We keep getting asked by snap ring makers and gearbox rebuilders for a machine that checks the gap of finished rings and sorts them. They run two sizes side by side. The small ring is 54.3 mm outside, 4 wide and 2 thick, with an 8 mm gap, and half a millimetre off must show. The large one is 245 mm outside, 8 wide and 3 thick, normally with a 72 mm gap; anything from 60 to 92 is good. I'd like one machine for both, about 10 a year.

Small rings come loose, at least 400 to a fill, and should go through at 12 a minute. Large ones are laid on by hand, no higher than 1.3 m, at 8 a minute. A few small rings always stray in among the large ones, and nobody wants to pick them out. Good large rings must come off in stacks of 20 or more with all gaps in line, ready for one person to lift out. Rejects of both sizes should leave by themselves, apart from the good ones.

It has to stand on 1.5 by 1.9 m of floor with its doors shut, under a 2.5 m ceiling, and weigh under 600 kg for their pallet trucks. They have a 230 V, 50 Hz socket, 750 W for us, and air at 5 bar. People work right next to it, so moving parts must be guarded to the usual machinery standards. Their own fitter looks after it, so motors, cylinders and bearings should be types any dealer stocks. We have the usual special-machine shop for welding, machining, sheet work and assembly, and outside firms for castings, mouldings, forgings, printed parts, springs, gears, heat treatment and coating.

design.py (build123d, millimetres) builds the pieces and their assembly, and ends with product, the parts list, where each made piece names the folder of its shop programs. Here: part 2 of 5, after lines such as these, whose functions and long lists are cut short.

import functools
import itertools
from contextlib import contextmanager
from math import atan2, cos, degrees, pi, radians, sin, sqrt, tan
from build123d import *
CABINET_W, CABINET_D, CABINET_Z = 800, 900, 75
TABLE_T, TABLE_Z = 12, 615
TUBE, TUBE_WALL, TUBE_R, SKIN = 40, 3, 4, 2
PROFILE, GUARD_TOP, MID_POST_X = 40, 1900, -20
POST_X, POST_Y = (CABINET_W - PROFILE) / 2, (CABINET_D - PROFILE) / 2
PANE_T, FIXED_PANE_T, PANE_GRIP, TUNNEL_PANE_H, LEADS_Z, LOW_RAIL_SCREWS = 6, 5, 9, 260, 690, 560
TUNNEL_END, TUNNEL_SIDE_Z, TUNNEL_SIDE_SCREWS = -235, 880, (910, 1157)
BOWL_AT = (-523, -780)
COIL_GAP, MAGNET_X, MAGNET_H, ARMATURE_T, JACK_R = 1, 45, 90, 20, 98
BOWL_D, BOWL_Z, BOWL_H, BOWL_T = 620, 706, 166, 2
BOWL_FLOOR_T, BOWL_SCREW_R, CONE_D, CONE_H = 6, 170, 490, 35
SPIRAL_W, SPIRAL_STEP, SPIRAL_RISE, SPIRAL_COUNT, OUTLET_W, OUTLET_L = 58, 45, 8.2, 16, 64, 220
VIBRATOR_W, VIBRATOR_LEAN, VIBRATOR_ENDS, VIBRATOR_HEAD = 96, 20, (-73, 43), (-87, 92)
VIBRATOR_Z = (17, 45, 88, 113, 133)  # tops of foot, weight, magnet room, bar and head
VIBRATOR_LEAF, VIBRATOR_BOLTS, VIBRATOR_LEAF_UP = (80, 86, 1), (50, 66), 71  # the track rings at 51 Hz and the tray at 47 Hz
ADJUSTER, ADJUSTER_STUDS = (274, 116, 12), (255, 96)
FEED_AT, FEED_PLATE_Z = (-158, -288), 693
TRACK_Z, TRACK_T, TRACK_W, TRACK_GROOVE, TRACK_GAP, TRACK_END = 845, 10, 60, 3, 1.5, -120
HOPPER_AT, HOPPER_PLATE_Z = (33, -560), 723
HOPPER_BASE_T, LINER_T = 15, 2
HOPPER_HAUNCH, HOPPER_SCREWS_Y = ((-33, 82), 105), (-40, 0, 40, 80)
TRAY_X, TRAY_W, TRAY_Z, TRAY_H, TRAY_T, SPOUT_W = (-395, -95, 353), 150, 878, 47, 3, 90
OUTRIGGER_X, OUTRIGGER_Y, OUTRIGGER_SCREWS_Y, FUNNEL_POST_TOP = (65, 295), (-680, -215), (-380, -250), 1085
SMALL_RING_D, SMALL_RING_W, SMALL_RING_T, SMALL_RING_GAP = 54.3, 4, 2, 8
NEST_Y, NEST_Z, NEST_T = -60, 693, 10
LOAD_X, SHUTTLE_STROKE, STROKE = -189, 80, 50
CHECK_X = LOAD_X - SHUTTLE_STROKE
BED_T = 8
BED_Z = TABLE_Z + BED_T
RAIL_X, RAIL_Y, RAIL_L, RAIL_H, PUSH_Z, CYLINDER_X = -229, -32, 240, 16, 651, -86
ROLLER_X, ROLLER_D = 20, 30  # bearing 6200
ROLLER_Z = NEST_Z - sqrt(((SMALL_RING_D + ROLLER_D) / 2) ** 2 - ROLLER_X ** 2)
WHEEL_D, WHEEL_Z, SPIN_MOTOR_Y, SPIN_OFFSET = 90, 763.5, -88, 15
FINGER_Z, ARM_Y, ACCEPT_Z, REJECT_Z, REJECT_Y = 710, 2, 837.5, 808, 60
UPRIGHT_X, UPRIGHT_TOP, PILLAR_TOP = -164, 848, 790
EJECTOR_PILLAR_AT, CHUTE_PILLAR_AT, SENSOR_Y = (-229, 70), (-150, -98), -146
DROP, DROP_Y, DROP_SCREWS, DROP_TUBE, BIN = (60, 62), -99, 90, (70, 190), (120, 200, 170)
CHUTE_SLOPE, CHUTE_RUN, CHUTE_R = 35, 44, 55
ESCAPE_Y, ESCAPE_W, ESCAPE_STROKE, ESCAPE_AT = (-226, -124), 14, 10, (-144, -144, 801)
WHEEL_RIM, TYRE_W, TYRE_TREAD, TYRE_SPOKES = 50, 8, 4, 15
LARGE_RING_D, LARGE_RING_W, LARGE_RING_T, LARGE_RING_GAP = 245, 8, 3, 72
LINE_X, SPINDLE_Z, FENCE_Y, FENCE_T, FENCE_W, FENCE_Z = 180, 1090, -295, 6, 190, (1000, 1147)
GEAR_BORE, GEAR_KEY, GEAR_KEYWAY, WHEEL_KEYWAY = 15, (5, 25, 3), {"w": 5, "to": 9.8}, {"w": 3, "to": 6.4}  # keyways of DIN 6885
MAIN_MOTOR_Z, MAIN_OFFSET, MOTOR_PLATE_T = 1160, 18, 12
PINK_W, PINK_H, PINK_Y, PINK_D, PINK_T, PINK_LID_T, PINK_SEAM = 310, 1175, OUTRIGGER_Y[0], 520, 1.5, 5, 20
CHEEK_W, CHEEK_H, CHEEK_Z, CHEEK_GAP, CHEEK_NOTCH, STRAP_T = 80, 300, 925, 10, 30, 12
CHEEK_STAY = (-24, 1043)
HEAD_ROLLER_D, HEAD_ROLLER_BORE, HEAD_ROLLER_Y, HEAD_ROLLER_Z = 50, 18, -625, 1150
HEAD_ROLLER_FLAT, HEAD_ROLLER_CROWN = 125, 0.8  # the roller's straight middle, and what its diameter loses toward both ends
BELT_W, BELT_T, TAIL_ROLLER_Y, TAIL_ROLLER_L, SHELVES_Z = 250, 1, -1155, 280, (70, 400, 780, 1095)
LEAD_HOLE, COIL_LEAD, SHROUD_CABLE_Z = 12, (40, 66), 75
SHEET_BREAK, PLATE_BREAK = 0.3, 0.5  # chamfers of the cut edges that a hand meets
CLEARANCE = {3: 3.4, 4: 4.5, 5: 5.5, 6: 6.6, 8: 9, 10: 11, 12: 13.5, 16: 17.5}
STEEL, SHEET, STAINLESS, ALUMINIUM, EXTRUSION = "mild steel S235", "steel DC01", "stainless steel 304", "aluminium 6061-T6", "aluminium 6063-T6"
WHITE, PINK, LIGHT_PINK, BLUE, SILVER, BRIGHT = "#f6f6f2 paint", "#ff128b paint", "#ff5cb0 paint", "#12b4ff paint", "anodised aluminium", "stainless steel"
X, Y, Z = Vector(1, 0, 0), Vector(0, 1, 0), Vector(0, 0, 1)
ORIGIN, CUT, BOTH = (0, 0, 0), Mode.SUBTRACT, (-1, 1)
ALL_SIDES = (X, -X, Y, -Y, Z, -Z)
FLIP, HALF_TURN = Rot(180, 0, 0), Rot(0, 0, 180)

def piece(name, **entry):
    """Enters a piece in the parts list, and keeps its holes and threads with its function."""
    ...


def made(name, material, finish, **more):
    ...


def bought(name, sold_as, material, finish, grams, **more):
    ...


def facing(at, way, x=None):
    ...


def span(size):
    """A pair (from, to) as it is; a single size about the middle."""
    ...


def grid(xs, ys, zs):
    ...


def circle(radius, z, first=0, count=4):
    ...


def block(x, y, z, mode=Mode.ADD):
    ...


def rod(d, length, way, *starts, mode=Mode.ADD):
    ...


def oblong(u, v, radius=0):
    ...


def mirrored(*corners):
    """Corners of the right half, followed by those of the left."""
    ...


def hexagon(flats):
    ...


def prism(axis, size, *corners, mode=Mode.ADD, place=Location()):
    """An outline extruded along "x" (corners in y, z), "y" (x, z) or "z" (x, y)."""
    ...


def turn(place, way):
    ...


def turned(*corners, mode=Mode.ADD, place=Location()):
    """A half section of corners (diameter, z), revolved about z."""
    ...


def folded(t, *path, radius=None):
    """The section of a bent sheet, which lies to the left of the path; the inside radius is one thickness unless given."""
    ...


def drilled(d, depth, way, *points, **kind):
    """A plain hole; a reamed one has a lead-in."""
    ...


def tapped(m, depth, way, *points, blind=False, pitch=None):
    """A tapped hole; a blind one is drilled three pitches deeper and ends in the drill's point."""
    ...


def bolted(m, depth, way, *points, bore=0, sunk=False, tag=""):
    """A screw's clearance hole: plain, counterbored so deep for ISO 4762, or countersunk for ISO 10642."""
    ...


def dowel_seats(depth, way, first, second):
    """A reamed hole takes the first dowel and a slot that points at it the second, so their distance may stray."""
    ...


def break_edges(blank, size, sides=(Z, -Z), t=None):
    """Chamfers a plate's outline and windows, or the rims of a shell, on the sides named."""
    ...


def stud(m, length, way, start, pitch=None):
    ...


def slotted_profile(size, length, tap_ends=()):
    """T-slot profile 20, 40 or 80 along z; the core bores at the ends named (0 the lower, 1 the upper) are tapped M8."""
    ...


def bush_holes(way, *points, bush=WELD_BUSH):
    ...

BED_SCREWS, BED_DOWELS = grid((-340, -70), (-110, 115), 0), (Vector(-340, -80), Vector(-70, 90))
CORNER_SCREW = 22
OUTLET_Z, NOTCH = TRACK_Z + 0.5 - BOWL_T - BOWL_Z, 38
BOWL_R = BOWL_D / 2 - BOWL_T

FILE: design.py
@made("Spiral segment", STAINLESS, BRIGHT)
def make_spiral_segment():
    half = BOWL_D * tan(radians(SPIRAL_STEP / 2 - 0.05))
    with BuildPart() as segment:
        turned(*oblong((2 * (BOWL_R - SPIRAL_W), 2 * BOWL_R), (-BOWL_T, 0)), place=Rot(0, 0, 180))
        prism("z", (-BOWL_T, 0), (0, 0), (BOWL_D, -half), (BOWL_D, half), mode=Mode.INTERSECT)
    return segment.part


SPIRAL_RAMP, SPIRAL_RAMP_ANGLE = (SPIRAL_W - 0.5, 36, BOWL_T), 6


@made("Spiral ramp", STAINLESS, BRIGHT)
def make_spiral_ramp():
    """Lies on its ground bevel, and lifts the rings from the floor onto the first segment."""
    w, length, t = SPIRAL_RAMP
    with BuildPart() as ramp:
        prism("z", (0, t), (0, 0), (0, length), (-w, length), (2 - w, 0))
        prism("x", (-w, 0), (0, 0), (t / tan(radians(SPIRAL_RAMP_ANGLE)), t), (0, t), mode=CUT)
    return ramp.part


@made("Bowl wiper", STAINLESS, BRIGHT)
def make_bowl_wiper():
    """Stands one and a half rings above the spiral, and sweeps a stacked ring back into the bowl."""
    with BuildPart() as wiper:
        prism("z", (0, 20), *folded(BOWL_T, (0, -10), (0, 10), (-SPIRAL_W, 70)))
    return wiper.part


@made("Bowl outlet", STAINLESS, BRIGHT)
def make_bowl_outlet():
    h = BOWL_H - OUTLET_Z
    with BuildPart() as outlet:
        prism("y", (0.5, OUTLET_L), *folded(BOWL_T, (-OUTLET_W, h), (-OUTLET_W, 0), (0, 0), (0, h)))
    return outlet.part


CONE_SECTION, CONE_T = ((CLEARANCE[12] / 2, CONE_H), (30, CONE_H), (CONE_D / 2, 0)), 1.5


@made("Bowl cone", STAINLESS, BRIGHT)
def make_bowl_cone():
    with BuildPart() as cone:
        turned(*((2 * r, z, bend) for r, z, bend in folded(CONE_T, *CONE_SECTION, radius=10)))
    return cone.part


@made("Cone boss", ALUMINIUM, SILVER)
def make_cone_boss():
    with BuildPart() as boss:
        turned((0, 0), (39, 0), (40, 0.5), (40, CONE_H - 0.5), (39, CONE_H), (0, CONE_H))
        drilled(CLEARANCE[12], CONE_H, Z, ORIGIN)
    return boss.part


# Linear vibrator

FOOT_TOP, WEIGHT_TOP, BAR_Z, BAR_TOP, HEAD_TOP = VIBRATOR_Z
LEAF_SEATS = [Pos(x, 0, 0) * Rot(0, VIBRATOR_LEAN, 0) * facing((0, 0, VIBRATOR_LEAF_UP), X * side, Y) for x, side in zip(VIBRATOR_ENDS, BOTH)]
FOOT_SCREWS, HEAD_SCREWS, SIDE_SCREWS, TRACK_SCREWS, ARMATURE_X = (-28, 28), (15, 50), ((-35, 5), 28), grid((-70, 75), span(66), 0), -7


def leaning(low, high, margin=0):
    left, right, slope = VIBRATOR_ENDS[0] - margin, VIBRATOR_ENDS[1] + margin, tan(radians(VIBRATOR_LEAN))
    return (left + low * slope, low), (right + low * slope, low), (right + high * slope, high), (left + high * slope, high)


def leaf_threads(end):
    for seat, side in zip(LEAF_SEATS, BOTH):
        tapped(6, 12, turn(seat, -Z), *((seat * Pos(p)).position for p in grid(span(VIBRATOR_BOLTS[0]), end * side * VIBRATOR_BOLTS[1] / 2, 0)), blind=True)


@made("Adjuster plate", ALUMINIUM, SILVER)
def make_adjuster_plate():
    with BuildPart() as plate:
        prism("z", (-ADJUSTER[2], 0), *oblong(*ADJUSTER[:2], 3))
        drilled(11, ADJUSTER[2], -Z, *grid(span(ADJUSTER_STUDS[0]), span(ADJUSTER_STUDS[1]), 0))
        bolted(8, ADJUSTER[2], Z, *grid(FOOT_SCREWS, 0, -ADJUSTER[2]), sunk=True)
    return plate.part


@made("Vibrator foot", STEEL, WHITE)
def make_vibrator_foot():
    with BuildPart() as foot:
        block((-100, 63), VIBRATOR_W, (0, FOOT_TOP))
        drilled(9, FOOT_TOP, Z, *grid(FOOT_SCREWS, 0, 0))
    return foot.part


@made("Vibrator weight", STEEL, WHITE)
def make_vibrator_weight():
    with BuildPart() as weight:
        prism("y", VIBRATOR_W, *leaning(FOOT_TOP, WEIGHT_TOP))
        leaf_threads(-1)
        tapped(8, 14, Z, *grid(FOOT_SCREWS, 0, FOOT_TOP), blind=True)
        tapped(5, 10, -Z, *grid(20, span(72), WEIGHT_TOP), blind=True)
        for side in BOTH:
            tapped(4, 8, Y * -side, *grid(SIDE_SCREWS[0], side * VIBRATOR_W / 2, SIDE_SCREWS[1]), blind=True)
    return weight.part


@made("Vibrator bar", ALUMINIUM, SILVER)
def make_vibrator_bar():
    with BuildPart() as bar:
        prism("y", VIBRATOR_W - 6, *leaning(BAR_Z, BAR_TOP))
        leaf_threads(1)
        tapped(6, 14, -Z, *grid(HEAD_SCREWS, 0, BAR_TOP), blind=True)
        bolted(5, BAR_TOP - BAR_Z, -Z, *grid(ARMATURE_X, span(30), BAR_TOP), bore=8)
    return bar.part


@made("Vibrator head", ALUMINIUM, SILVER)
def make_vibrator_head():
    with BuildPart() as head:
        block(VIBRATOR_HEAD, VIBRATOR_W + 4, (BAR_TOP, HEAD_TOP))
        bolted(6, HEAD_TOP - BAR_TOP, -Z, *grid(HEAD_SCREWS, 0, HEAD_TOP), bore=7)
        tapped(4, 12, -Z, *(p + Z * HEAD_TOP for p in TRACK_SCREWS), blind=True)
    return head.part


@made("Vibrator leaf spring", "spring steel", "zinc steel")
def make_vibrator_leaf_spring():
    with BuildPart() as leaf:
        prism("z", (0, VIBRATOR_LEAF[2]), *oblong(*VIBRATOR_LEAF[:2], 2))
        drilled(6.6, VIBRATOR_LEAF[2], Z, *grid(span(VIBRATOR_BOLTS[0]), span(VIBRATOR_BOLTS[1]), 0))
    return leaf.part


@made("Vibrator clamp", STEEL, "zinc steel")
def make_vibrator_clamp():
    with BuildPart() as clamp:
        prism("z", (0, 5), *oblong(VIBRATOR_LEAF[0], 20, 2))
        bolted(6, 5, -Z, *grid(span(VIBRATOR_BOLTS[0]), 0, 5))
    return clamp.part


def vibrator_side(side):
    outside = side * (VIBRATOR_W / 2 + SKIN)
    prism("y", (outside, outside - side * SKIN), *leaning(FOOT_TOP + 1, BAR_TOP - 2, 9))
    bolted(4, SKIN, Y * -side, *grid(SIDE_SCREWS[0], outside, SIDE_SCREWS[1]))
    drilled(LEAD_HOLE, SKIN, Y * -side, (COIL_LEAD[0], outside, COIL_LEAD[1]))


@made("Vibrator cover", SHEET, WHITE)
def make_vibrator_cover():
    with BuildPart() as cover:
        vibrator_side(1)
    return cover.part


@made("Vibrator hood", SHEET, WHITE)
def make_vibrator_hood():
    w = VIBRATOR_W / 2 + SKIN
    with BuildPart() as hood:
        prism("z", (24, 118), *folded(SKIN, (4, -w), (13.5, -w), (13.5, w)), place=Pos(VIBRATOR_ENDS[1], 0) * Rot(0, VIBRATOR_LEAN, 0))
        vibrator_side(-1)
    return hood.part


TRACK_MAGNET = "vibrator electromagnet actuator 230 V 50 Hz half wave, 0.3 A, with armature"


@bought("Vibrator magnet", TRACK_MAGNET, "steel and copper", "dark grey paint", 520)
def make_vibrator_magnet():
    with BuildPart() as magnet:
        block((8, 45), 84, (0, 4))
        block((33, 45), 60, (4, 32))
        for y in ((-30, -20), 20, (20, 30)):
            block((0, 33), y, (12, 32))
        prism("x", (3, 32), *oblong(38, (5, 39), 5))
        bolted(5, 4, -Z, *grid(20, span(72), 4))
    return magnet.part


@bought("Vibrator armature", TRACK_MAGNET, "electrical steel", "blackened steel", 180)
def make_vibrator_armature():
    with BuildPart() as armature:
        block(-2 * (ARMATURE_X + COIL_GAP), 60, (-33, 0))
        tapped(5, 10, -Z, *grid(0, span(30), 0))
    return armature.part


COVER_SCREWS, ESCAPE_X = grid(10, (-40, 40, 120), 0), [LOAD_X - FEED_AT[0] + x for x in span(ESCAPE_W + 4)]


@made("Feed track", ALUMINIUM, SILVER)
def make_feed_track():
    """Its groove takes the rings from the bowl's outlet over to the chute."""
    start, end = BOWL_AT[1] + OUTLET_L + 2 * TRACK_GAP - FEED_AT[1], TRACK_END - FEED_AT[1]
    inlet, outlet, floor = BOWL_AT[0] + (BOWL_D - OUTLET_W) / 2 - FEED_AT[0], LOAD_X - FEED_AT[0], TRACK_T - TRACK_GROOVE
    side = lambda off: [(inlet + off, start), (inlet + off, start + 20, 60), (outlet + off, -85, 60), (outlet + off, end)]
    with BuildPart() as track:
        prism("z", (0, TRACK_T), *side(-TRACK_W / 2 - 6), (20, end, 3), (20, 85, 10), (50, 85, 3), (50, -95, 10), (inlet + TRACK_W / 2 + 6, start))
        prism("z", (floor, TRACK_T), *side(-TRACK_W / 2), *reversed(side(TRACK_W / 2)), mode=CUT)
        block(ESCAPE_X, (ESCAPE_Y[1] - SKIN - TRACK_GAP - FEED_AT[1], end), (0, TRACK_T), CUT)  # the escapement's front tooth
        for p in TRACK_SCREWS:
            top = TRACK_T if p.Y > 0 else floor
            bolted(4, top, -Z, (p.Y, -p.X, top), sunk=True)
        tapped(4, TRACK_T, -Z, *(p + Z * TRACK_T for p in COVER_SCREWS))
    return track.part


@made("Track cover", STAINLESS, BRIGHT)
def make_track_cover():
    """Ends short of the track, so that a ring's tail can rise as it tips into the chute."""
    with BuildPart() as cover:
        prism("z", (0, 1.5), (20, -55, 3), (20, 133, 3), (-45, 133, 3), (-45, 0, 10), (0, -55, 3))
        block((-45, ESCAPE_X[1]), [ESCAPE_Y[0] - FEED_AT[1] + y for y in (-TRACK_GAP, SKIN + TRACK_GAP)], (0, 1.5), CUT)  # the escapement's rear tooth
        bolted(4, 1.5, -Z, *(p + Z * 1.5 for p in COVER_SCREWS))
    return cover.part


# Hopper tray: small rings that the horn lets fall are shaken along it into the bowl

@made("Outrigger", EXTRUSION, WHITE)
def make_outrigger():
    with BuildPart() as rail:
        slotted_profile(PROFILE, (0, OUTRIGGER_Y[1] - OUTRIGGER_Y[0]))
        bolted(8, PROFILE, X, (-PROFILE / 2, 0, PROFILE / 2), bore=13)
    return rail.part


@made("Hopper base", STEEL, WHITE)
def make_hopper_base():
    """Widest where it overhangs the left outrigger: if the vibrator nodded on it, the spout would feed backward."""
    t, w, start, ((near, far), back) = HOPPER_BASE_T, ADJUSTER[1] / 2, -ADJUSTER[0] / 2, HOPPER_HAUNCH
    left, right = (x - HOPPER_AT[0] for x in OUTRIGGER_X)
    with BuildPart() as plate:
        prism("z", (0, t), (start, -w, 3), (right + PROFILE / 2, -w, 3), (right + PROFILE / 2, w, 3), (far, back, 20), (near, back, 20), (start, w, 3))
        break_edges(plate, PLATE_BREAK)
        tapped(10, t, -Z, *grid(span(ADJUSTER_STUDS[0]), span(ADJUSTER_STUDS[1]), t))
        bolted(6, t, -Z, *grid(left, HOPPER_SCREWS_Y, t), *grid(right, HOPPER_SCREWS_Y[:-1], t))
    return plate.part


@made("Tray spacer", ALUMINIUM, SILVER)
def make_tray_spacer():
    with BuildPart() as spacer:
        prism("z", (0, TRACK_T), *oblong(VIBRATOR_HEAD, VIBRATOR_W + 4, 2))
        drilled(4.5, TRACK_T, Z, *TRACK_SCREWS)
    return spacer.part


@made("Hopper tray", "aluminium 5052-H32", "#fffff0 paint")
def make_hopper_tray():
    start, end, w = TRAY_X[1] - HOPPER_AT[0], TRAY_X[2] - HOPPER_AT[0], TRAY_W / 2
    with BuildPart() as tray:
        prism("x", (start, end - 3 * TRAY_T), *folded(TRAY_T, (-w, TRAY_H), (-w, 0), (w, 0), (w, TRAY_H), radius=4))
        prism("y", TRAY_W - 6 * TRAY_T, *folded(TRAY_T, (0, 0), (end, 0), (end, TRAY_H), radius=4))
        break_edges(tray, SHEET_BREAK, ALL_SIDES, TRAY_T)
        bolted(4, TRAY_T, -Z, *(p + Z * TRAY_T for p in TRACK_SCREWS), sunk=True)
    return tray.part


@made("Tray spout", "aluminium 5052-H32", "#acac9b paint")
def make_tray_spout():
    """Its floor and both its walls are butt welded to the tray's, so that the two swing as one channel."""
    length, narrowing = TRAY_X[1] - TRAY_X[0], (TRAY_W - SPOUT_W) / 2
    with BuildPart() as spout:
        prism("z", (0, TRAY_T), (0, 0), (-length, 0), (-length, 10 - SPOUT_W / 2), (0, 10 - TRAY_W / 2))
        wall = Pos(0, -TRAY_W / 2) * Rot(0, 0, -degrees(atan2(narrowing, length)))
        prism("x", (1 - sqrt(length ** 2 + narrowing ** 2), -2.5), *folded(TRAY_T, (0, TRAY_H), (0, 0), (12, 0), radius=4), place=wall)
        prism("x", (-2.5, -TRAY_T * narrowing / length), *oblong((0, TRAY_T), (9, TRAY_H)), place=wall)
        mirror(about=Plane.XZ)
    return spout.part


@made("Tray liner", "rubber", "black rubber")
def make_tray_liner():  # takes the fall and the wear of the rings
    tip, joint, end = (x - HOPPER_AT[0] for x in TRAY_X)
    half = (tip, SPOUT_W / 2 - 7.5), (joint, TRAY_W / 2 - 7.5), (end - 10, TRAY_W / 2 - 7.5)
    with BuildPart() as liner:
        prism("z", (0, LINER_T), *half, *((x, -y) for x, y in reversed(half)))
        drilled(10, LINER_T, Z, *TRACK_SCREWS)
    return liner.part


FUNNEL_SCREWS_Z, PINK_SCREWS_Z = (965, 1060), (720, 900)


@made("Funnel post", EXTRUSION, WHITE)
def make_funnel_post():
    with BuildPart() as post:
        slotted_profile(PROFILE, (0, FUNNEL_POST_TOP - TABLE_Z - PROFILE), [0])
    return post.part


@made("Funnel", STAINLESS, BRIGHT)
def make_funnel():
    """Centres a large ring on the horn as it tips off the head roller."""
    with BuildPart() as funnel:
        prism("z", (-15, 155), *folded(SKIN, (-150, 90), (-137, 0), (137, 0), (150, 90)))
        prism("y", (0, SKIN), *mirrored((95, -15), (95, 110, 20)), mode=CUT)
        bolted(6, SKIN, -Y, *grid([x - LINE_X for x in OUTRIGGER_X], SKIN, [z - FUNNEL_SCREWS_Z[0] for z in FUNNEL_SCREWS_Z]))
    return funnel.part


# Pink unit: a belt over shelves for the stock of rings. The belt steps on by half a ring at a time while the disc is empty,

LOADER_STOP = facing((LINE_X + PINK_W / 2 - 22, PINK_Y - PINK_D / 2, 1020), X, Y)
LOADER_LEADS = [Vector(-70, 0, SHELVES_Z[-1] + 12), Vector(-85, 0, LOADER_STOP.position.Z)]


def loader_wall_holes(side):
    bush_holes(X * -side, (side * PINK_W / 2, *CHEEK_STAY))
    key_slot(CLEARANCE[8], 19, PINK_T, facing((side * PINK_W / 2, TAIL_ROLLER_Y - PINK_Y, HEAD_ROLLER_Z), X * side, Y))  # the belt's tension and tracking


@made("Loader shell", SHEET, PINK)
def make_loader_shell():
    w = PINK_W / 2
    with BuildPart() as shell:
        prism("z", (0, PINK_H - PINK_LID_T), *folded(PINK_T, (-w, 0), (-w, -PINK_D), (w, -PINK_D), (w, PINK_SEAM - PINK_D)))
        break_edges(shell, SHEET_BREAK, (Y, Z))
        loader_wall_holes(-1)
    return shell.part


@made("Loader side", SHEET, PINK)
def make_loader_side():  # with the opening to the shelves
    wall = (PINK_W / 2 - PINK_T, PINK_W / 2)
    with BuildPart() as side:
        block(wall, (PINK_SEAM - PINK_D, 0), (0, PINK_H - PINK_LID_T))
        prism("x", wall, *oblong((50 - PINK_D, -50), (80, 1060), 15), mode=CUT)
        break_edges(side, SHEET_BREAK, (X, -X))
        loader_wall_holes(1)
    return side.part


@made("Loader back", SHEET, PINK)
def make_loader_back():
    """Ends below the belt's return run."""
    with BuildPart() as back:
        block(PINK_W - 2 * PINK_T, (-SKIN, 0), (0, HEAD_ROLLER_Z - HEAD_ROLLER_D / 2 - 7))
        bolted(6, SKIN, Y, *grid([x - LINE_X for x in OUTRIGGER_X], -SKIN, PINK_SCREWS_Z))
        drilled(LEAD_HOLE, SKIN, -Y, *LOADER_LEADS)
    return back.part


@made("Loader shelf", SHEET, PINK)
def make_loader_shelf():
    with BuildPart() as shelf:
        prism("z", (0, PINK_T), *oblong(PINK_W - 2 * PINK_T, (PINK_T - PINK_D, -SKIN), 4))
    return shelf.part


@made("Stop bracket", SHEET, PINK)
def make_stop_bracket():  # holds the emergency stop at the loading place
    top = SHELVES_Z[-1] - LOADER_STOP.position.Z
    with BuildPart() as bracket:
        prism("x", 120, *folded(3, (top, -60), (top, 0), (-30, 0)))
        drilled(22.3, 3, -Z, ORIGIN)
    return bracket.part


STRAP_SCREWS_Y, ROOF_SCREWS, ROOF_Z, ROOF_W = (-48, -22), (-5, span(44)), PINK_H + STRAP_T, PINK_W + 3 * CHEEK_GAP
ROOF_STAY, ROOF_STAY_D = Pos(POST_X - PROFILE / 2, -POST_Y, ROOF_Z) * FLIP, 8  # the wide hole takes up the play between loader and post


@made("Loader top", STEEL, PINK)
def make_loader_top():
    with BuildPart() as top:
        prism("z", (-PINK_LID_T, 0), *oblong(PINK_W, (-PINK_D, 0), 2 * PINK_T))
        prism("z", (-PINK_LID_T, 0), *oblong(TAIL_ROLLER_L + 6, 48, 3), place=Pos(0, TAIL_ROLLER_Y - PINK_Y), mode=CUT)
        break_edges(top, PLATE_BREAK)
        tapped(5, PINK_LID_T, -Z, *grid(span(PINK_W - 22), STRAP_SCREWS_Y, 0))
    return top.part


def cheek(hand):
    """Its inner plate is a wall of the tunnel, and reaches to the guard."""
    ledge, front, back, bend = PINK_H - CHEEK_Z, -70, -CABINET_D / 2 - 3 - PINK_Y, 2 * SKIN + 1
    with BuildPart() as side:
        prism("z", (0, ledge - bend), *folded(SKIN, (0, back), (0, front), (CHEEK_W / 2, front)))
        prism("z", (0, CHEEK_H - bend), *folded(SKIN, (CHEEK_NOTCH + bend, front), (CHEEK_W, front), (CHEEK_W, -10)))
        prism("x", (bend, CHEEK_NOTCH), *folded(SKIN, (-10, ledge), (front, ledge), (front, ledge - 20)))
        prism("x", (CHEEK_NOTCH + bend, CHEEK_W - bend), *folded(SKIN, (-10, CHEEK_H), (front, CHEEK_H), (front, ledge)))
        block((CHEEK_NOTCH + 2, CHEEK_W / 2), (front, front + SKIN), (ledge - bend, CHEEK_H - bend))
        block((0, SKIN), (HOPPER_AT[1] - TRAY_W / 2 - 10 - PINK_Y, back), (0, 4), CUT)  # clears the tray
        break_edges(side, SHEET_BREAK, ALL_SIDES, SKIN)
        if hand < 0:
            mirror(about=Plane.YZ, mode=Mode.REPLACE)
        drilled(9, SKIN, X * hand, (0, HEAD_ROLLER_Y - PINK_Y, HEAD_ROLLER_Z - CHEEK_Z))
        bolted(6, SKIN, X * -hand, (SKIN * hand, CHEEK_STAY[0], CHEEK_STAY[1] - CHEEK_Z))
        drilled(14, SKIN, X * -hand, (CHEEK_W * hand, CHEEK_STAY[0], CHEEK_STAY[1] - CHEEK_Z))  # way of the stay's screw and its driver
        drilled(5.5, SKIN, -Z, *grid(17 * hand, STRAP_SCREWS_Y, ledge))
    return side.part


@made("Right cheek", SHEET, LIGHT_PINK)
def make_right_cheek():
    return cheek(1)


@made("Left cheek", SHEET, LIGHT_PINK)
def make_left_cheek():
    return cheek(-1)


@made("Cheek cover", SHEET, LIGHT_PINK)
def make_cheek_cover():
    """Closes the back of the right cheek, with a nose at the height of the head roller."""
    axle, r = HEAD_ROLLER_Z - CHEEK_Z, HEAD_ROLLER_D / 2
    with BuildPart() as cover:
        prism("x", (CHEEK_NOTCH + 5, CHEEK_W), *folded(SKIN, (-10, CHEEK_H), (-10, axle + r), (15, axle), (15, axle - r), (-10, 68), (-10, 0)))
        break_edges(cover, SHEET_BREAK, (X, -X))
    return cover.part


@made("Cheek strap", ALUMINIUM, SILVER)
def make_cheek_strap():
    """Ties a cheek to the loading table; its slanted ends steer the rings to the middle."""
    pitch = STRAP_SCREWS_Y[1] - STRAP_SCREWS_Y[0]
    with BuildPart() as strap:
        prism("z", (0, STRAP_T), (CHEEK_NOTCH, -32), (CHEEK_NOTCH, 32), (-6, 32), (-37, 18, 4), (-37, -18, 4), (-6, -32))
        bolted(5, STRAP_T, -Z, *grid(-CHEEK_GAP - 11, span(pitch), STRAP_T), sunk=True, tag="top")
        bolted(5, STRAP_T, -Z, *grid(17, span(pitch), STRAP_T), sunk=True, tag="cheek")
        tapped(4, STRAP_T, -Z, *grid(*ROOF_SCREWS, STRAP_T))
    return strap.part


@made("Tunnel roof", "PC", "clear")
def make_tunnel_roof():  # leaves a slot of 11 mm over the belt, and reaches in over the disc; its ear lies on the tunnel's side
    middle, w, end = sum(STRAP_SCREWS_Y) / 2, ROOF_W / 2, TUNNEL_END - PINK_Y
    front, ear = middle - 32, Vector(MID_POST_X + PROFILE / 4 - LINE_X, PROFILE - POST_Y - PINK_Y)
    with BuildPart() as roof:
        prism("z", (0, FIXED_PANE_T), (-w, front, 3), (w, front, 3), (w, end, 3), (ear.X, end, 3), (ear.X, ear.Y, 3), (-w, ear.Y, 5))
        bolted(4, FIXED_PANE_T, -Z, *grid(span(AXLE_L + 2 * ROOF_SCREWS[0]), [middle + y for y in ROOF_SCREWS[1]], FIXED_PANE_T))
        drilled(ROOF_STAY_D, FIXED_PANE_T, -Z, (ROOF_STAY.position.X - CORNER_SCREW - LINE_X, -POST_Y - PINK_Y, FIXED_PANE_T), screw=6, seat=0, tag="stay")
    return roof.part


@made("Tunnel side", "PC", "clear")
def make_tunnel_side():  # with the roof, it puts 280 mm of reach between the light curtains and the disc and comb
    with BuildPart() as pane:
        prism("z", (0, FIXED_PANE_T), *oblong((-PROFILE / 2, TUNNEL_END + POST_Y), (0, ROOF_Z - TUNNEL_SIDE_Z), 3))
        bolted(6, FIXED_PANE_T, -Z, *grid(0, [z - TUNNEL_SIDE_Z for z in TUNNEL_SIDE_SCREWS], FIXED_PANE_T))
    return pane.part


@bought("Cheek spacer", "aluminium round spacer M6 x 10, plain, outside 12", "aluminium", "plain aluminium", 2.19)
def make_cheek_spacer():
    return sleeve(6.4, 12, CHEEK_GAP)


AXLE_L = PINK_W + 2 * CHEEK_GAP

@made("Head roller", ALUMINIUM, PINK)
def make_head_roller():
    """Crowned, so that the flat belt finds its middle."""
    end, face, rim = AXLE_L / 2 - 0.5, PINK_W / 2, HEAD_ROLLER_D - HEAD_ROLLER_CROWN
    half = (HEAD_ROLLER_BORE, end - 10), (21.98, end - 10), (21.98, end - 0.5), (23, end), (31, end), (32, end - 0.5), (32, face), (rim - 2, face), (rim, face - 1), (HEAD_ROLLER_D, HEAD_ROLLER_FLAT / 2)
    with BuildPart() as roller:
        turned(*half, *((d, -z) for d, z in reversed(half)))
    return roller.part


def tapped_rod(d, length):
    with BuildPart() as bar:
        rod(d, length, Z, (0, 0, -length / 2))
        chamfer(bar.edges().filter_by(GeomType.CIRCLE), 0.8)
        for side in BOTH:
            tapped(8, 16, Z * -side, (0, 0, side * length / 2), blind=True)
    return bar.part


@made("Roller axle", "steel C45", "bright steel")
def make_roller_axle():
    return tapped_rod(15.95, AXLE_L)


def sleeve(bore, d, length, edge=0.3):
    with BuildPart() as bush:
        turned(*oblong((bore, d), (0, length)))
        chamfer(bush.edges().filter_by(GeomType.CIRCLE), edge)
    return bush.part


@bought("Bush 16", "sintered bronze bush 16 x 22 x 10", "sintered bronze", "bronze", 12)
def make_bush_16():
    return sleeve(16, 22.045, 10)  # outside s7


MOTOR_ROLLER = "conveyor motor roller 50 x 280, 24 V 20 W, planetary gear motor and driver inside, 57 rpm, 2.5 N m"


@bought("Motor roller axle", MOTOR_ROLLER, "steel and copper", "bright steel", 1000)
def make_motor_roller_axle():
    end, face = PINK_W / 2 - PINK_T, TAIL_ROLLER_L / 2
    half = (0, end), (20, end), (20, face - 15), (42, face - 15)
    with BuildPart() as axle:
        turned(*half, *((d, -z) for d, z in reversed(half)))
        for side in BOTH:
            tapped(8, 16, Z * -side, (0, 0, side * end))
    return axle.part


@bought("Motor roller tube", MOTOR_ROLLER, "steel", "zinc steel", 650)
def make_motor_roller_tube():
    face = TAIL_ROLLER_L / 2
    half = (HEAD_ROLLER_D - 3, face - 14.95), (20.06, face - 14.95), (20.06, face), (HEAD_ROLLER_D, face)
    with BuildPart() as tube:
        turned(*half, *((d, -z) for d, z in reversed(half)))
    return tube.part


@bought("Loader belt", "polyurethane conveyor belt 250 x 1, 1220 round, spliced in place", "polyurethane", "#ff128b plastic", 350, flexible=True)
def make_loader_belt():
    with BuildPart() as belt:
        for d, mode in ((HEAD_ROLLER_D + 2 * BELT_T, Mode.ADD), (HEAD_ROLLER_D, CUT)):
            key_slot(d, HEAD_ROLLER_Y - TAIL_ROLLER_Y + d, BELT_W, facing(X * (BELT_W / 2), X, Y), mode)
    return belt.part


def snap_ring(d, width, t, gap):
    with BuildPart() as ring:
        turned(*oblong((d - 2 * width, d), (0, t)))
        block(gap, (0, d), (0, t), CUT)
    return ring.part


@bought("Large snap ring", "workpiece: snap ring 245 x 8 x 3", "spring steel", "bright steel", 127, prop=True)
def make_large_snap_ring():
    return snap_ring(LARGE_RING_D, LARGE_RING_W, LARGE_RING_T, LARGE_RING_GAP)


@bought("Small snap ring", "workpiece: snap ring 54.3 x 4 x 2", "spring steel", "blackened steel", 9, prop=True)
def make_small_snap_ring():
    return snap_ring(SMALL_RING_D, SMALL_RING_W, SMALL_RING_T, SMALL_RING_GAP)


# Cylinders, motors, guides and sensors

ROUND_CYLINDER = "round air cylinder 25 x 80, magnetic piston, 245 N at 5 bar"
ROUND_LENGTH, ROUND_CAP = SHUTTLE_STROKE + 64, 17


@bought("Round cylinder barrel", ROUND_CYLINDER, "stainless steel 304 and aluminium", "aluminium", 195)
def make_round_cylinder_barrel():
    with BuildPart() as barrel:
        rod(26.5, ROUND_LENGTH, -Z, ORIGIN)
        rod(30, ROUND_CAP, -Z, ORIGIN, (0, 0, ROUND_CAP - ROUND_LENGTH))
        stud(22, 22, Z, ORIGIN, pitch=1.5)
        rod(25, ROUND_LENGTH - 2 * ROUND_CAP, -Z, (0, 0, -ROUND_CAP), mode=CUT)
        rod(10.1, 40, -Z, (0, 0, 22), mode=CUT)
        tapped(9.73, 7, -Y, *grid(0, 15, (-ROUND_CAP / 2, ROUND_CAP / 2 - ROUND_LENGTH)), pitch=0.907)  # ports G1/8
    return barrel.part


@bought("Round cylinder rod", ROUND_CYLINDER, "stainless steel", "chrome", 125)
def make_round_cylinder_rod():
    with BuildPart() as piston:
        turned((0, ROUND_CAP - ROUND_LENGTH), (24.9, ROUND_CAP - ROUND_LENGTH), (24.9, -ROUND_CAP - SHUTTLE_STROKE), (10, -ROUND_CAP - SHUTTLE_STROKE), (10, 28), (0, 28))
        stud(10, 22, Z, (0, 0, 28), pitch=1.25)
    return piston.part


@bought("Floating joint", "floating joint M10 x 1.25", "steel", "blackened steel", 70)
def make_floating_joint():
    with BuildPart() as joint:
        prism("z", (0, 14), *hexagon(17))
        turned((0, 14), (22, 14), (24, 16), (24, 30), (0, 30))
        prism("z", (30, 35), *hexagon(17))
        stud(10, 12, Z, (0, 0, 35), pitch=1.25)
        tapped(10, 14, Z, ORIGIN, pitch=1.25)
    return joint.part


TWIN_ROD = "twin-rod air cylinder 16 x 50, magnetic piston, 200 N at 5 bar"
TWIN_BODY, TWIN_RODS, TWIN_SCREWS_X, TWIN_SCREWS_Z, TWIN_PLATE = (54, 21, 104), span(24), span(47), (-36, -60), 10


@bought("Twin-rod body", TWIN_ROD, "aluminium", SILVER, 230)
def make_twin_rod_body():
    w, t, length = TWIN_BODY
    with BuildPart() as body:
        prism("z", (-length, 0), *oblong(w, t, 1))
        rod(16, STROKE + 20, -Z, *grid(TWIN_RODS, 0, -26), mode=CUT)
        rod(8.06, 26, -Z, *grid(TWIN_RODS, 0, 0), mode=CUT)
        block(4, (t / 2 - 4, t / 2), (-length, 0), CUT)  # switch groove
        bolted(4, t, -Y, *grid(TWIN_SCREWS_X, t / 2, TWIN_SCREWS_Z))
        tapped(5, 5, -X, *grid(w / 2, 0, (-20, -92)))  # ports M5
    return body.part


@bought("Twin-rod slide", TWIN_ROD, "steel and aluminium", "chrome", 110)
def make_twin_rod_slide():
    with BuildPart() as slide:
        block(53, 20, (2, TWIN_PLATE))
        rod(8, STROKE + 30, -Z, *grid(TWIN_RODS, 0, 2))
        rod(15.9, 20, -Z, *grid(TWIN_RODS, 0, -26 - STROKE))
        tapped(4, 8, -Z, *grid(span(40), 0, TWIN_PLATE))
    return slide.part


SMALL_TWIN_ROD = "twin-rod air cylinder 10 x 10, magnetic piston, 78 N at 5 bar"
ESCAPE_BODY, ESCAPE_RODS, ESCAPE_SCREWS, ESCAPE_PLATE_SCREWS = (42, 17, 56), span(18), (span(34), -30), (span(16), 7)
ESCAPE_PORTS = [facing((-ESCAPE_BODY[0] / 2, 0, z), -X, -Y) for z in (-14, -46)]


@bought("Escapement cylinder", SMALL_TWIN_ROD, "aluminium", SILVER, 90)
def make_escapement_cylinder():
    w, t, length = ESCAPE_BODY
    with BuildPart() as body:
        prism("z", (-length, 0), *oblong(w, t, 1))
        rod(10, ESCAPE_STROKE + 14, -Z, *grid(ESCAPE_RODS, 0, -20), mode=CUT)
        rod(6.06, 20, -Z, *grid(ESCAPE_RODS, 0, 0), mode=CUT)
        block(4, (t / 2 - 4, t / 2), (-length, 0), CUT)  # switch groove
        bolted(3, t, -Y, *grid(ESCAPE_SCREWS[0], t / 2, ESCAPE_SCREWS[1]))
        tapped(5, 5, X, *(port.position for port in ESCAPE_PORTS))  # ports M5
    return body.part


@bought("Escapement slide", SMALL_TWIN_ROD, "steel and aluminium", "chrome", 45)
def make_escapement_slide():
    with BuildPart() as slide:
        block(32, 16, (2, 12))
        rod(6, ESCAPE_STROKE + 24, -Z, *grid(ESCAPE_RODS, 0, 2))
        rod(9.9, 14, -Z, *grid(ESCAPE_RODS, 0, -20 - ESCAPE_STROKE))
        tapped(4, 8, Y, *grid(ESCAPE_PLATE_SCREWS[0], -8, ESCAPE_PLATE_SCREWS[1]))
    return slide.part


RODLESS = "rodless air cylinder 10 x 50 on ball bushings, magnetic coupling, 39 N at 5 bar"
RODLESS_W, RODLESS_H, SLIDER_L, RODLESS_END = 72, 34, 45, 12
RODLESS_SCREWS, SLIDER_SCREWS = (span(STROKE + SLIDER_L + RODLESS_END), span(24)), (span(25), span(38))


def rodless_rods(play, mode):
    half = (STROKE + SLIDER_L) / 2
    rod(10 + play, 2 * half, X, *grid(-half, span(46), RODLESS_H / 2), mode=mode)
    rod(12 + play, 2 * half, X, (-half, 0, RODLESS_H / 2), mode=mode)


@bought("Rodless frame", RODLESS, "steel and aluminium", SILVER, 330)
def make_rodless_frame():
    half = (STROKE + SLIDER_L) / 2
    with BuildPart() as frame:
        for side in BOTH:
            block((side * half, side * (half + RODLESS_END)), RODLESS_W, (0, RODLESS_H - 2))
        rodless_rods(0, Mode.ADD)
        block(2 * half + 2 * RODLESS_END, (RODLESS_W / 2, RODLESS_W / 2 + 6), (11, 23))  # switch rail
        block(2 * half + 2 * RODLESS_END, (RODLESS_W / 2 + 2, RODLESS_W / 2 + 6), (15, 19), CUT)
        tapped(5, 5, -X, *grid(half + RODLESS_END, span(24), 22))  # ports M5
        tapped(5, 10, Z, *grid(*RODLESS_SCREWS, 0))
    return frame.part


@bought("Rodless slider", RODLESS, "aluminium", SILVER, 200)
def make_rodless_slider():
    with BuildPart() as slider:
        block(SLIDER_L, RODLESS_W - 2, (2, RODLESS_H))
        rodless_rods(0.06, CUT)
        tapped(4, 10, -Z, *grid(*SLIDER_SCREWS, RODLESS_H))
    return slider.part


@bought("Reed switch", "cylinder reed switch with clamp for a 4 mm groove, 24 V, two-core lead", "PBT", "black plastic", 3)
def make_reed_switch():
    with BuildPart() as switch:
        block(4, 4, 22)
    return switch.part


@bought("Clip reed switch", "cylinder reed switch with spring clip for a 25 mm round cylinder, 24 V, two-core lead", "PBT", "black plastic", 8, flexible=True)
def make_clip_reed_switch():
    with BuildPart() as switch:
        turned(*oblong((26.5, 27.5), 8))
        block(25, (-14, 0), 8, CUT)
        block(8, (13.4, 17.4), 22)
    return switch.part


def throttle(thread, pitch, d, high, reach):
    with BuildPart() as elbow:
        stud(thread, thread * 0.7, -Z, ORIGIN, pitch=pitch)
        prism("z", (0, 4), *hexagon(thread + 3))
        turned((0, 4), (d, 4), (d, high + d / 2), (4, high + d / 2), (4, high + d / 2 + 3), (7, high + d / 2 + 3), (7, high + d / 2 + 6), (0, high + d / 2 + 6))
        rod(d - 1, reach, X, (0, 0, high))
    return elbow.part


@bought("Small throttle", "exhaust throttle elbow M5, push-in 4 mm", "brass and PBT", "nickel", 8)
def make_small_throttle():
    return throttle(5, 0.8, 10, 10, 18)


@bought("Large throttle", "exhaust throttle elbow G1/8, push-in 6 mm", "brass and PBT", "nickel", 18)
def make_large_throttle():
    return throttle(9.73, 0.907, 14, 12, 23)


GUIDE = "profile rail and carriage miniature 15, standard, 240 long, 4.61 kN"
RAIL_SCREWS, CARRIAGE_SCREWS = range(20 - RAIL_L // 2, RAIL_L // 2, 40), (span(20), span(25))


def rail_section(play):
    return mirrored(*((y + play, z + play * (z > 9)) for y, z in ((7.5, 0), (7.5, 4.5), (6.3, 5.8), (6.3, 6.8), (7.5, 8), (7.5, 9.5), (7, 10))))


@bought("Guide rail", GUIDE, "bearing steel", "ground steel", 254)
def make_guide_rail():
    with BuildPart() as rail:
        prism("x", RAIL_L, *rail_section(0))
        bolted(3, 10, -Z, *grid(RAIL_SCREWS, 0, 10), bore=4.5)
    return rail.part


@bought("Guide carriage", GUIDE, "bearing steel", "ground steel", 59)
def make_guide_carriage():
    with BuildPart() as carriage:
        block(27, 32, (4, RAIL_H))
        block(42, 31, (4, RAIL_H - 0.6))
        prism("x", 42, *rail_section(0.05), mode=CUT)
        tapped(3, 4, -Z, *grid(*CARRIAGE_SCREWS, RAIL_H))
    return carriage.part


def key_slot(width, length, depth, place, mode=CUT):
    prism("z", (-depth, 0), *oblong(length - width, width), place=place, mode=mode)
    rod(width, depth, turn(place, -Z), *((place * Pos(x, 0)).position for x in span(length - width)), mode=mode)


def parallel_key(width, length):
    with BuildPart() as key:
        key_slot(width, length, width, Pos(0, 0, width), Mode.ADD)
    return key.part


@bought("Key 3x16", "parallel key DIN6885 A 3 x 3 x 16, steel C45", "steel C45", "bright steel", 1.1)
def make_key_3x16():
    return parallel_key(3, 16)


@bought("Key 5x25", "parallel key DIN6885 A 5 x 5 x 25, steel C45", "steel C45", "bright steel", 4.7)
def make_key_5x25():
    return parallel_key(5, 25)


def output_shaft(d, length, key, key_z):
    with BuildPart() as shaft:
        turned((0, -30), (d + 10, -30), (d + 10, -20), (d + 2, -20), (d + 2, 4), (d - 0.01, 4), (d - 0.01, length - 0.5), (d - 1, length), (0, length))
        key_slot(*key, 0.6 * key[0], facing((d / 2, 0, key_z), X, Z))
    return shaft.part


def output_bearing(d, offset):
    rod(34, 3, Z, (0, -offset, 0))
    turned((0, -30.05), (d + 10.1, -30.05), (d + 10.1, -19.95), (d + 2.05, -19.95), (d + 2.05, 3), (0, 3), place=Pos(0, -offset), mode=CUT)


SPIN_MOTOR, SPIN_BOLTS = "AC gear motor 230 V 25 W, 80 frame, 36:1, 37.5 rpm, 4.5 N m", circle(47, 0, 45)


@bought("Spin motor", SPIN_MOTOR, "aluminium and steel", BLUE, 2350)
def make_spin_motor():
    with BuildPart() as motor:
        prism("z", (-44, 0), *oblong(80, 80, 6))
        prism("z", (-52, -44.5), *oblong(80, 80, 6))
        turned((0, -44), (78, -44), (78, -129, 5), (0, -129))
        output_bearing(10, SPIN_OFFSET)
        tapped(5, 12, -Z, *SPIN_BOLTS)
    return motor.part


@bought("Spin motor shaft", SPIN_MOTOR, "steel", "ground steel", 60)
def make_spin_motor_shaft():
    return output_shaft(10, 32, (3, 16), 22)


MAIN_MOTOR, MAIN_BOLTS, MAIN_KEY_Z = "AC gear motor 230 V 90 W, 90 frame, 18:1, 75 rpm, 7.6 N m", circle(52, 0, 45), 30


@bought("Main motor", MAIN_MOTOR, "aluminium and steel", BLUE, 4450)
def make_main_motor():
    octagon = lambda half, cut: mirrored((half - cut, -half), (half, cut - half), (half, half - cut), (half - cut, half))
    with BuildPart() as motor:
        prism("z", (-62, 0), *oblong(90, 90, 7))  # gearhead
        prism("z", (-71, -63), *oblong(90, 90, 7))  # flange
        turned((0, -62), (86, -62), (86, -175), (0, -175))
        for z in (-87, -145, -157):
            turned(*oblong((84, 88), (z - 1, z + 1)), mode=CUT)
        block(3, 90, (-175, -71))  # casting seam
        prism("z", (-203, -174), *octagon(45, 25))  # fan cover
        for d in (24, 42, 60):
            turned(*oblong((d, d + 10), (-203, -201)), mode=CUT)
        rod(6, 94, X, (-47, 0, -179))  # its screws
        rod(6, 94, Y, (0, -47, -179))
        output_bearing(15, -MAIN_OFFSET)
        bolted(6, 71, Z, *(p - Z * 71 for p in MAIN_BOLTS))
    return motor.part


@bought("Main motor terminal box", MAIN_MOTOR, "PA6", "#b4b4a8 plastic", 90)
def make_main_motor_terminal_box():
    with BuildPart() as box:
        prism("y", (45, 72), *oblong(50, (-133, -72), 6))
        rod(18, 8, Y, (0, 72, -101))
    return box.part


@bought("Main motor shaft", MAIN_MOTOR, "steel", "ground steel", 140)
def make_main_motor_shaft():
    return output_shaft(15, 45, (5, 25), MAIN_KEY_Z)


def race(bore, d, width):
    with BuildPart() as ring:
        turned(*oblong((bore, d), (0, width)))
    return ring.part


@piece("Roller inner ring", bought="BEARING 6200")
def make_roller_inner_ring():
    return race(10, 16.4, 9)


@piece("Roller outer ring", bought="BEARING 6200")
def make_roller_outer_ring():
    return race(16.5, ROLLER_D, 9)


MAIN_BEARING = "shielded ball bearing 6306-2Z, 30 x 72 x 19"


@bought("Main bearing inner ring", MAIN_BEARING, "bearing steel", "ground steel", 100)
def make_main_bearing_inner_ring():
    with BuildPart() as ring:
        turned((30, 0), (44, 0), (44, 6), (50, 6), (50, 13), (44, 13), (44, 19), (30, 19))
    return ring.part


@bought("Main bearing outer ring", MAIN_BEARING, "bearing steel", "ground steel", 250)
def make_main_bearing_outer_ring():
    with BuildPart() as ring:
        turned((72, 0), (61, 0), (61, 0.5), (44.04, 0.5), (44.04, 5.98), (50.04, 5.98), (50.04, 13.02), (44.04, 13.02), (44.04, 18.5), (61, 18.5), (61, 19), (72, 19))
    return ring.part


SENSOR_SCREWS, SENSOR_FOOT_SCREWS = (-19, 6), (-22, span(14))


def optical_sensor():
    with BuildPart() as sensor:
        prism("x", 11, *oblong(20, (-22, 9), 1.5))
        rod(7, 0.6, Y, (0, 10, 0))
        tapped(3, 11, X, *grid(-5.5, 0, SENSOR_SCREWS))
    return sensor.part


@bought("Laser sensor", "miniature laser sensor with background suppression, spot 0.2 mm, 0.25 ms, 24 V 30 mA", "PBT", "black plastic", 20)
def make_laser_sensor():
    return optical_sensor()


@bought("Photoelectric sensor", "miniature photoelectric sensor with background suppression, spot 1.5 mm, 24 V 30 mA", "PBT", "black plastic", 20)
def make_photoelectric_sensor():
    return optical_sensor()


@bought("Proximity switch", "inductive proximity switch M6, 24 V 10 mA", "stainless steel", "nickel", 8)
def make_proximity_switch():
    with BuildPart() as switch:
        stud(6, 34, Z, ORIGIN)
    return switch.part


# The laser reads the gap as a share of one whole turn, so the motor's speed drops out. The other sensor looks along the nest's face at the ring's edge
BEAM_R = 25
SENSORS = [Pos(CHECK_X - BEAM_R, SENSOR_Y), Pos(LOAD_X + 64, NEST_Y - 1.5) * Rot(0, 0, 90)]
STOP_X, GUSSET_FOOT, PILLAR_SCREWS, PORTAL_T, REJECT_SCREWS = -314, 75, span(24), 12, (-61, -50)


@made("Station bed", ALUMINIUM, SILVER)
def make_station_bed():
    with BuildPart() as bed:
        prism("z", (0, BED_T), (-355, -160, 4), (-260, -160, 4), (-260, -144, 4), (-60, -144, 4), (-60, 130, 4), (-355, 130, 4))
        for x in (CHECK_X, LOAD_X):
            prism("z", (0, BED_T), *oblong(*DROP, 7), place=Pos(x, DROP_Y), mode=CUT)
        bolted(6, BED_T, -Z, *(p + Z * BED_T for p in BED_SCREWS), tag="table")
        tapped(3, BED_T, Z, *grid([RAIL_X + x for x in RAIL_SCREWS], RAIL_Y, 0))
        tapped(4, BED_T, Z, *((place * Pos(p)).position for place in SENSORS for p in grid(*SENSOR_FOOT_SCREWS, 0)))
        dowel_seats(BED_T, Z, *BED_DOWELS)
        bolted(4, BED_T, Z, *grid([CHECK_X + x for x in span(72)], SPIN_MOTOR_Y + PORTAL_T / 2, 0), sunk=True, tag="portal")
        bolted(5, BED_T, Z, *grid((STOP_X, CYLINDER_X - 5), [RAIL_Y + y for y in span(30)], 0), *grid(UPRIGHT_X + 5, [REJECT_Y + y for y in span(90)], 0),
               (UPRIGHT_X + 60, REJECT_Y), *(Vector(at) + Y * y for at in (EJECTOR_PILLAR_AT, CHUTE_PILLAR_AT) for y in PILLAR_SCREWS), sunk=True, tag="stands")
    return bed.part


@made("Cylinder foot", ALUMINIUM, SILVER)
def make_cylinder_foot():
    with BuildPart() as foot:
        prism("x", 10, *mirrored((22, 0), (22, 50, 8)))
        drilled(22.2, 10, X, (-5, 0, PUSH_Z - BED_Z))  # nose M22 x 1.5 of ISO 6432
        tapped(5, 10, Z, *grid(0, span(30), 0), blind=True)
    return foot.part


@made("Shuttle stop", ALUMINIUM, SILVER)
def make_shuttle_stop():
    with BuildPart() as stop:
        prism("x", 12, *mirrored((9, 14, 3.5), (9, 0), (21, 0), (21, 39, 4)))
        tapped(6, 12, X, (-6, 0, PUSH_Z - BED_Z))
        tapped(5, 10, Z, *grid(0, span(30), 0), blind=True)
    return stop.part


SHUTTLE_Z, NEST_SCREWS_Z = BED_Z + RAIL_H, (645, 657)


@made("Shuttle block", ALUMINIUM, SILVER)
def make_shuttle_block():
    front = NEST_Y + NEST_T - RAIL_Y
    with BuildPart() as shuttle:
        block(60, -2 * front, (0, 24))
        bolted(3, 24, -Z, *grid(*CARRIAGE_SCREWS, 24), bore=7.5)
        tapped(10, 14, -X, (30, 0, PUSH_Z - SHUTTLE_Z), blind=True, pitch=1.25)
        tapped(4, 12, Y, *grid(0, front, [z - SHUTTLE_Z for z in NEST_SCREWS_Z]), blind=True)
    return shuttle.part


NEST_MAGNETS, NEST_MAGNET, MAGNET_COVER = grid(span(46), 0, -11), (4, 2), 2  # so far under the face, each pulls with 0.25 N


@made("Nest", STAINLESS, BRIGHT)
def make_nest():
    """The ring stands on two rollers, drawn against this plate by two magnets."""
    rollers = grid(span(2 * ROLLER_X), 3, ROLLER_Z - NEST_Z)
    with BuildPart() as nest:
        prism("y", (0, NEST_T), *oblong(64, (-55, 23), 3))
        block(64, (0, 4), (-55, -19), CUT)
        rod(15, 1, Y, *rollers)
        rod(42, NEST_T, Y, ORIGIN, mode=CUT)
        block(20, (0, NEST_T), (0, 23), CUT)  # way of the ejector fingers
        drilled(8, NEST_T - 3, Y, *rollers, ream=True)
        drilled(3, NEST_T, Y, (-BEAM_R, 0, 0))  # the beam passes where the gap is
        drilled(NEST_MAGNET[0] + 0.1, NEST_T - MAGNET_COVER, -Y, *(p + Y * NEST_T for p in NEST_MAGNETS), flat=True)
        bolted(4, NEST_T - 4, Y, *grid(0, 4, [z - NEST_Z for z in NEST_SCREWS_Z]), sunk=True)
    return nest.part


@piece("Nest magnet", bought="MAGNET 4x2")
def make_nest_magnet():
    with BuildPart() as magnet:
        rod(*NEST_MAGNET, Z, ORIGIN)
    return magnet.part


@made("Roller pin", "steel C45", "bright steel")
def make_roller_pin():
    with BuildPart() as pin:
        turned((0, -1.5), (15, -1.5), (15, 0), (10.005, 0), (10.005, 9), (8.045, 9), (8.045, 15), (7.4, 16), (0, 16))  # 10 k5 for the bearing
    return pin.part


@made("Motor portal", ALUMINIUM, SILVER)
def make_motor_portal():
    middle = WHEEL_Z + SPIN_OFFSET - BED_Z
    with BuildPart() as portal:
        prism("y", (0, PORTAL_T), *mirrored((32, 105, 8), (32, 0), (40, 0), (40, middle + 42, 4)))
        rod(34.1, PORTAL_T, Y, (0, 0, WHEEL_Z - BED_Z), mode=CUT)  # pilot of the 80 frame gearhead
        bolted(5, PORTAL_T, -Y, *((p.X, PORTAL_T, middle + p.Y) for p in SPIN_BOLTS), sunk=True)
        tapped(4, 14, Z, *grid(span(72), PORTAL_T / 2, 0), blind=True)
    return portal.part


@made("Spin wheel", ALUMINIUM, SILVER)
def make_spin_wheel():
    with BuildPart() as wheel:
        turned((0, 0), (29, 0), (30, 0.5), (30, 9), (WHEEL_RIM, 9), (WHEEL_RIM, 18.5), (WHEEL_RIM - 1, 19), (0, 19))
        drilled(10, 19, Z, ORIGIN, ream=True)
        block((3, WHEEL_KEYWAY["to"]), WHEEL_KEYWAY["w"], (0, 19), CUT)
        tapped(4, 10.5, -Y, (0, 15, 4.5))
    return wheel.part


@made("Spin tyre", "rubber NBR", "black rubber")
def make_spin_tyre():
    """A solid, oil-proof tread, 70 Shore A, sprung on kneed spokes at 2.5 N a mm: it presses the ring with 4 N, and follows its dip and its own wear."""
    hub, tread = WHEEL_RIM / 2 + 3, WHEEL_D / 2 - TYRE_TREAD
    with BuildPart() as tyre:
        with BuildSketch():
            for outer, inner in ((WHEEL_D / 2, tread), (hub, WHEEL_RIM / 2 + 0.05)):
                Circle(outer)
                Circle(inner, mode=CUT)
            with PolarLocations(0, TYRE_SPOKES):
                Polygon(*(c[:2] for c in folded(3.6, (hub - 0.3, 0), ((hub + tread) / 2, 5.5), (tread + 0.3, 0), radius=2)), align=None)
        extrude(amount=TYRE_W)
    return tyre.part


@made("Pillar", ALUMINIUM, SILVER)
def make_pillar():
    h = PILLAR_TOP - BED_Z
    with BuildPart() as pillar:
        block(12, 40, (0, h))
        tapped(5, 12, X, *grid(-6, 0, (h - 37, h - 12)))
        tapped(5, 10, Z, *grid(0, PILLAR_SCREWS, 0), blind=True)
        tapped(5, 12, -Z, *grid(0, PILLAR_SCREWS, h), blind=True)
    return pillar.part


CHUTE_AT = Vector(LOAD_X, TRACK_END + TRACK_GAP, TRACK_Z - 1)


@made("Drop chute", "PA12", "white plastic")
def make_drop_chute():
    """Falls away steeply from the track's end, turns a lying ring upright and drops it into the nest."""
    wall, low, knee = NEST_Y - 0.5 - CHUTE_AT.Y, NEST_Z + SMALL_RING_D / 2 + 2 - CHUTE_AT.Z, -CHUTE_RUN * tan(radians(CHUTE_SLOPE))
    floor = lambda t: ((0, -1.2 * t), (CHUTE_RUN - t, knee - t / 2, CHUTE_R - t), (CHUTE_RUN - t, -62), (wall - 3.5 - t, low + 15), (wall - 3.5 - t, low))
    with BuildPart() as chute:
        prism("x", TRACK_W + 6, *floor(3), (wall + 3, low), (wall + 3, -20), (25, 5), (0, 5))
        prism("x", (TRACK_W / 2 - 2, TRACK_W / 2 + 3), (0, 0), (0, -102), (wall, -102), (wall, knee))
        prism("x", TRACK_W + 1, *floor(0), (wall, low), (wall, 5), (0, 5), mode=CUT)
        bolted(5, 5, X, *grid(TRACK_W / 2 - 2, CHUTE_PILLAR_AT[1] - CHUTE_AT.Y, [PILLAR_TOP - z - CHUTE_AT.Z for z in (37, 12)]))
    return chute.part


@made("Escapement bracket", STAINLESS, BRIGHT)
def make_escapement_bracket():
    (x, y), (w, t, length), top = CHUTE_PILLAR_AT, ESCAPE_BODY, PILLAR_TOP + 3
    face, low = ESCAPE_AT[0] + t / 2, ESCAPE_AT[2] - length
    with BuildPart() as bracket:
        prism("y", (y - 20, y + 20), *folded(3, (face + 3, low), (face + 3, top), (x - 5.5, top)))
        block((face, face + 3), (ESCAPE_AT[1] - w / 2, y), (low, top - 9))
        bolted(5, 3, -Z, *grid(x, [y + v for v in PILLAR_SCREWS], top))
        tapped(3, 3, X, *grid(face, [ESCAPE_AT[1] + v for v in ESCAPE_SCREWS[0]], ESCAPE_AT[2] + ESCAPE_SCREWS[1]))
    return bracket.part


@made("Escapement", STAINLESS, BRIGHT)
def make_escapement():
    """Up, its front tooth stops the queue. On the way down its rear tooth enters the second ring's bore before the front one lets the first ring go."""
    (rear, front), (left, right), spine = ESCAPE_Y, span(ESCAPE_W), ESCAPE_AT[0] + 8 + SKIN - LOAD_X
    screws = ESCAPE_AT[2] + ESCAPE_STROKE + ESCAPE_PLATE_SCREWS[1] - TRACK_Z
    low, under, over, top = screws - 6, screws + 9, ESCAPE_STROKE + 8, ESCAPE_STROKE + 18
    with BuildPart() as yoke:
        prism("z", (low, top), *folded(SKIN, (left, rear), (spine, rear), (spine, front), (left, front)))
        block((right, spine), (rear, front - 36), (low, over), CUT)
        block((left, right), (rear, rear + SKIN), (low, ESCAPE_STROKE + 0.5), CUT)
        block((right, spine), (front - 7, front), (under, top), CUT)
        block((left, right), (front - SKIN, front), (ESCAPE_STROKE - 0.5, top), CUT)
        bolted(4, SKIN, -X, *grid(spine, [ESCAPE_AT[1] + y for y in ESCAPE_PLATE_SCREWS[0]], screws))
    return yoke.part


@made("Ejector upright", ALUMINIUM, SILVER)
def make_ejector_upright():
    with BuildPart() as upright:
        block((0, 10), 130, (0, UPRIGHT_TOP - BED_Z))
        bolted(5, 10, -X, *grid(10, RODLESS_SCREWS[0], [REJECT_Z - BED_Z + z for z in RODLESS_SCREWS[1]]), tag="cylinder")
        bolted(5, 10, X, *grid(0, 0, (40, 125)), sunk=True, tag="gusset")
        tapped(5, 10, Z, *grid(5, span(90), 0), blind=True)
    return upright.part


@made("Gusset", ALUMINIUM, SILVER)
def make_gusset():
    with BuildPart() as gusset:
        prism("y", 10, (0, 0), (GUSSET_FOOT, 0), (GUSSET_FOOT, 42), (25, UPRIGHT_TOP - BED_Z - 14), (25, UPRIGHT_TOP - BED_Z), (0, UPRIGHT_TOP - BED_Z))
        tapped(5, 12, X, *grid(0, 0, (40, 125)), blind=True)
        tapped(5, 10, Z, (50, 0, 0), blind=True)
    return gusset.part


@made("Reject carrier", ALUMINIUM, SILVER)
def make_reject_carrier():
    front = ARM_Y - REJECT_Y - STROKE / 2
    with BuildPart() as carrier:
        prism("x", (-8, 0), (front, -68), (22, -68, 4), (22, 28, 4), (-22, 28, 4), (-22, -43, 8), (front, -43))
        bolted(4, 8, X, *grid(-8, *SLIDER_SCREWS), *grid(-8, front + 5, REJECT_SCREWS), sunk=True)
    return carrier.part


@made("Reject arm", ALUMINIUM, SILVER)
def make_reject_arm():
    top = REJECT_Z - FINGER_Z
    with BuildPart() as arm:
        prism("y", (0, 10), *mirrored((9, -10, 4), (9, top - 43)))
        drilled(9, 10, Y, ORIGIN, ream=True)
        tapped(4, 10, X, *grid(-9, 5, [top + z for z in REJECT_SCREWS]), blind=True)
    return arm.part


@made("Accept arm", ALUMINIUM, SILVER)
def make_accept_arm():
    top = ACCEPT_Z - FINGER_Z
    with BuildPart() as arm:
        prism("y", (0, 10), *mirrored((9, -10, 4), (9, top - 10, 8), (27, top - 10), (27, top + 10)))
        drilled(9, 10, Y, ORIGIN, ream=True)
        bolted(4, 10, Y, *grid(span(40), 0, top), sunk=True)
    return arm.part


@made("Ejector shelf", ALUMINIUM, SILVER)
def make_ejector_shelf():
    h, pillar = ACCEPT_Z - TWIN_BODY[1] / 2 - PILLAR_TOP, EJECTOR_PILLAR_AT[0] - CHECK_X
    with BuildPart() as shelf:
        block((-29, pillar + 8), 40, (0, h))
        bolted(5, h, -Z, *grid(pillar, PILLAR_SCREWS, h), bore=7)
        tapped(4, 11, -Z, *grid(TWIN_SCREWS_X, span(24), h), blind=True)
    return shelf.part


@bought("Bush 5", "sintered bronze bush 5 x 9 x 10", "sintered bronze", "bronze", 3)
def make_bush_5():
    return sleeve(5, 9.03, 10)  # outside s7


def shoulder_screw(length):
    with BuildPart() as screw:
        turned((0, 0), (4.96, 0), (4.96, length), (9, length), (9, length + 4), (0, length + 4))
        prism("z", (length + 1.5, length + 4), *hexagon(2.5), mode=CUT)
        stud(4, 7, -Z, ORIGIN)
    return screw.part


@bought("Finger stem", "shoulder screw 5 x 50, M4", "steel", "ground steel", 10)
def make_finger_stem():
    return shoulder_screw(50)


@made("Finger pad", "brass C360", "brass")
def make_finger_pad():
    with BuildPart() as pad:
        turned((0, -8), (16, -8), (16, 19.5), (15, 20), (0, 20))
        drilled(9.5, 20, -Z, (0, 0, 20), flat=True)
        tapped(4, 8, -Z, ORIGIN)
    return pad.part


FINGER_SPRING, COMB_SPRING = (0.8, 8.5, 40), (1.2, 11, 28)  # wire, outside diameter, fitted length


@made("Finger spring", "spring steel", "bright steel")
def make_finger_spring():
    wire, d, length = FINGER_SPRING
    return race(d - 2 * wire, d, length)


@made("Drop flange", STEEL, WHITE)
def make_drop_flange():
    with BuildPart() as flange:
        prism("z", (-3, 0), *oblong(166, DROP_SCREWS + 20, 5))
        for x in span(SHUTTLE_STROKE):
            prism("z", (-3, 0), *oblong(DROP[0] + 2, DROP[1] + 2, 4), place=Pos(x, 0), mode=CUT)
        bolted(5, 3, Z, *grid(0, span(DROP_SCREWS), -3))
    return flange.part


@made("Drop tube", STEEL, WHITE)
def make_drop_tube():
    w, length = DROP_TUBE
    with BuildPart() as tube:
        prism("z", (-length, 0), *oblong(w, w, 4))
        prism("z", (-length, 0), *oblong(w - 4, w - 4, 2), mode=CUT)
    return tube.part
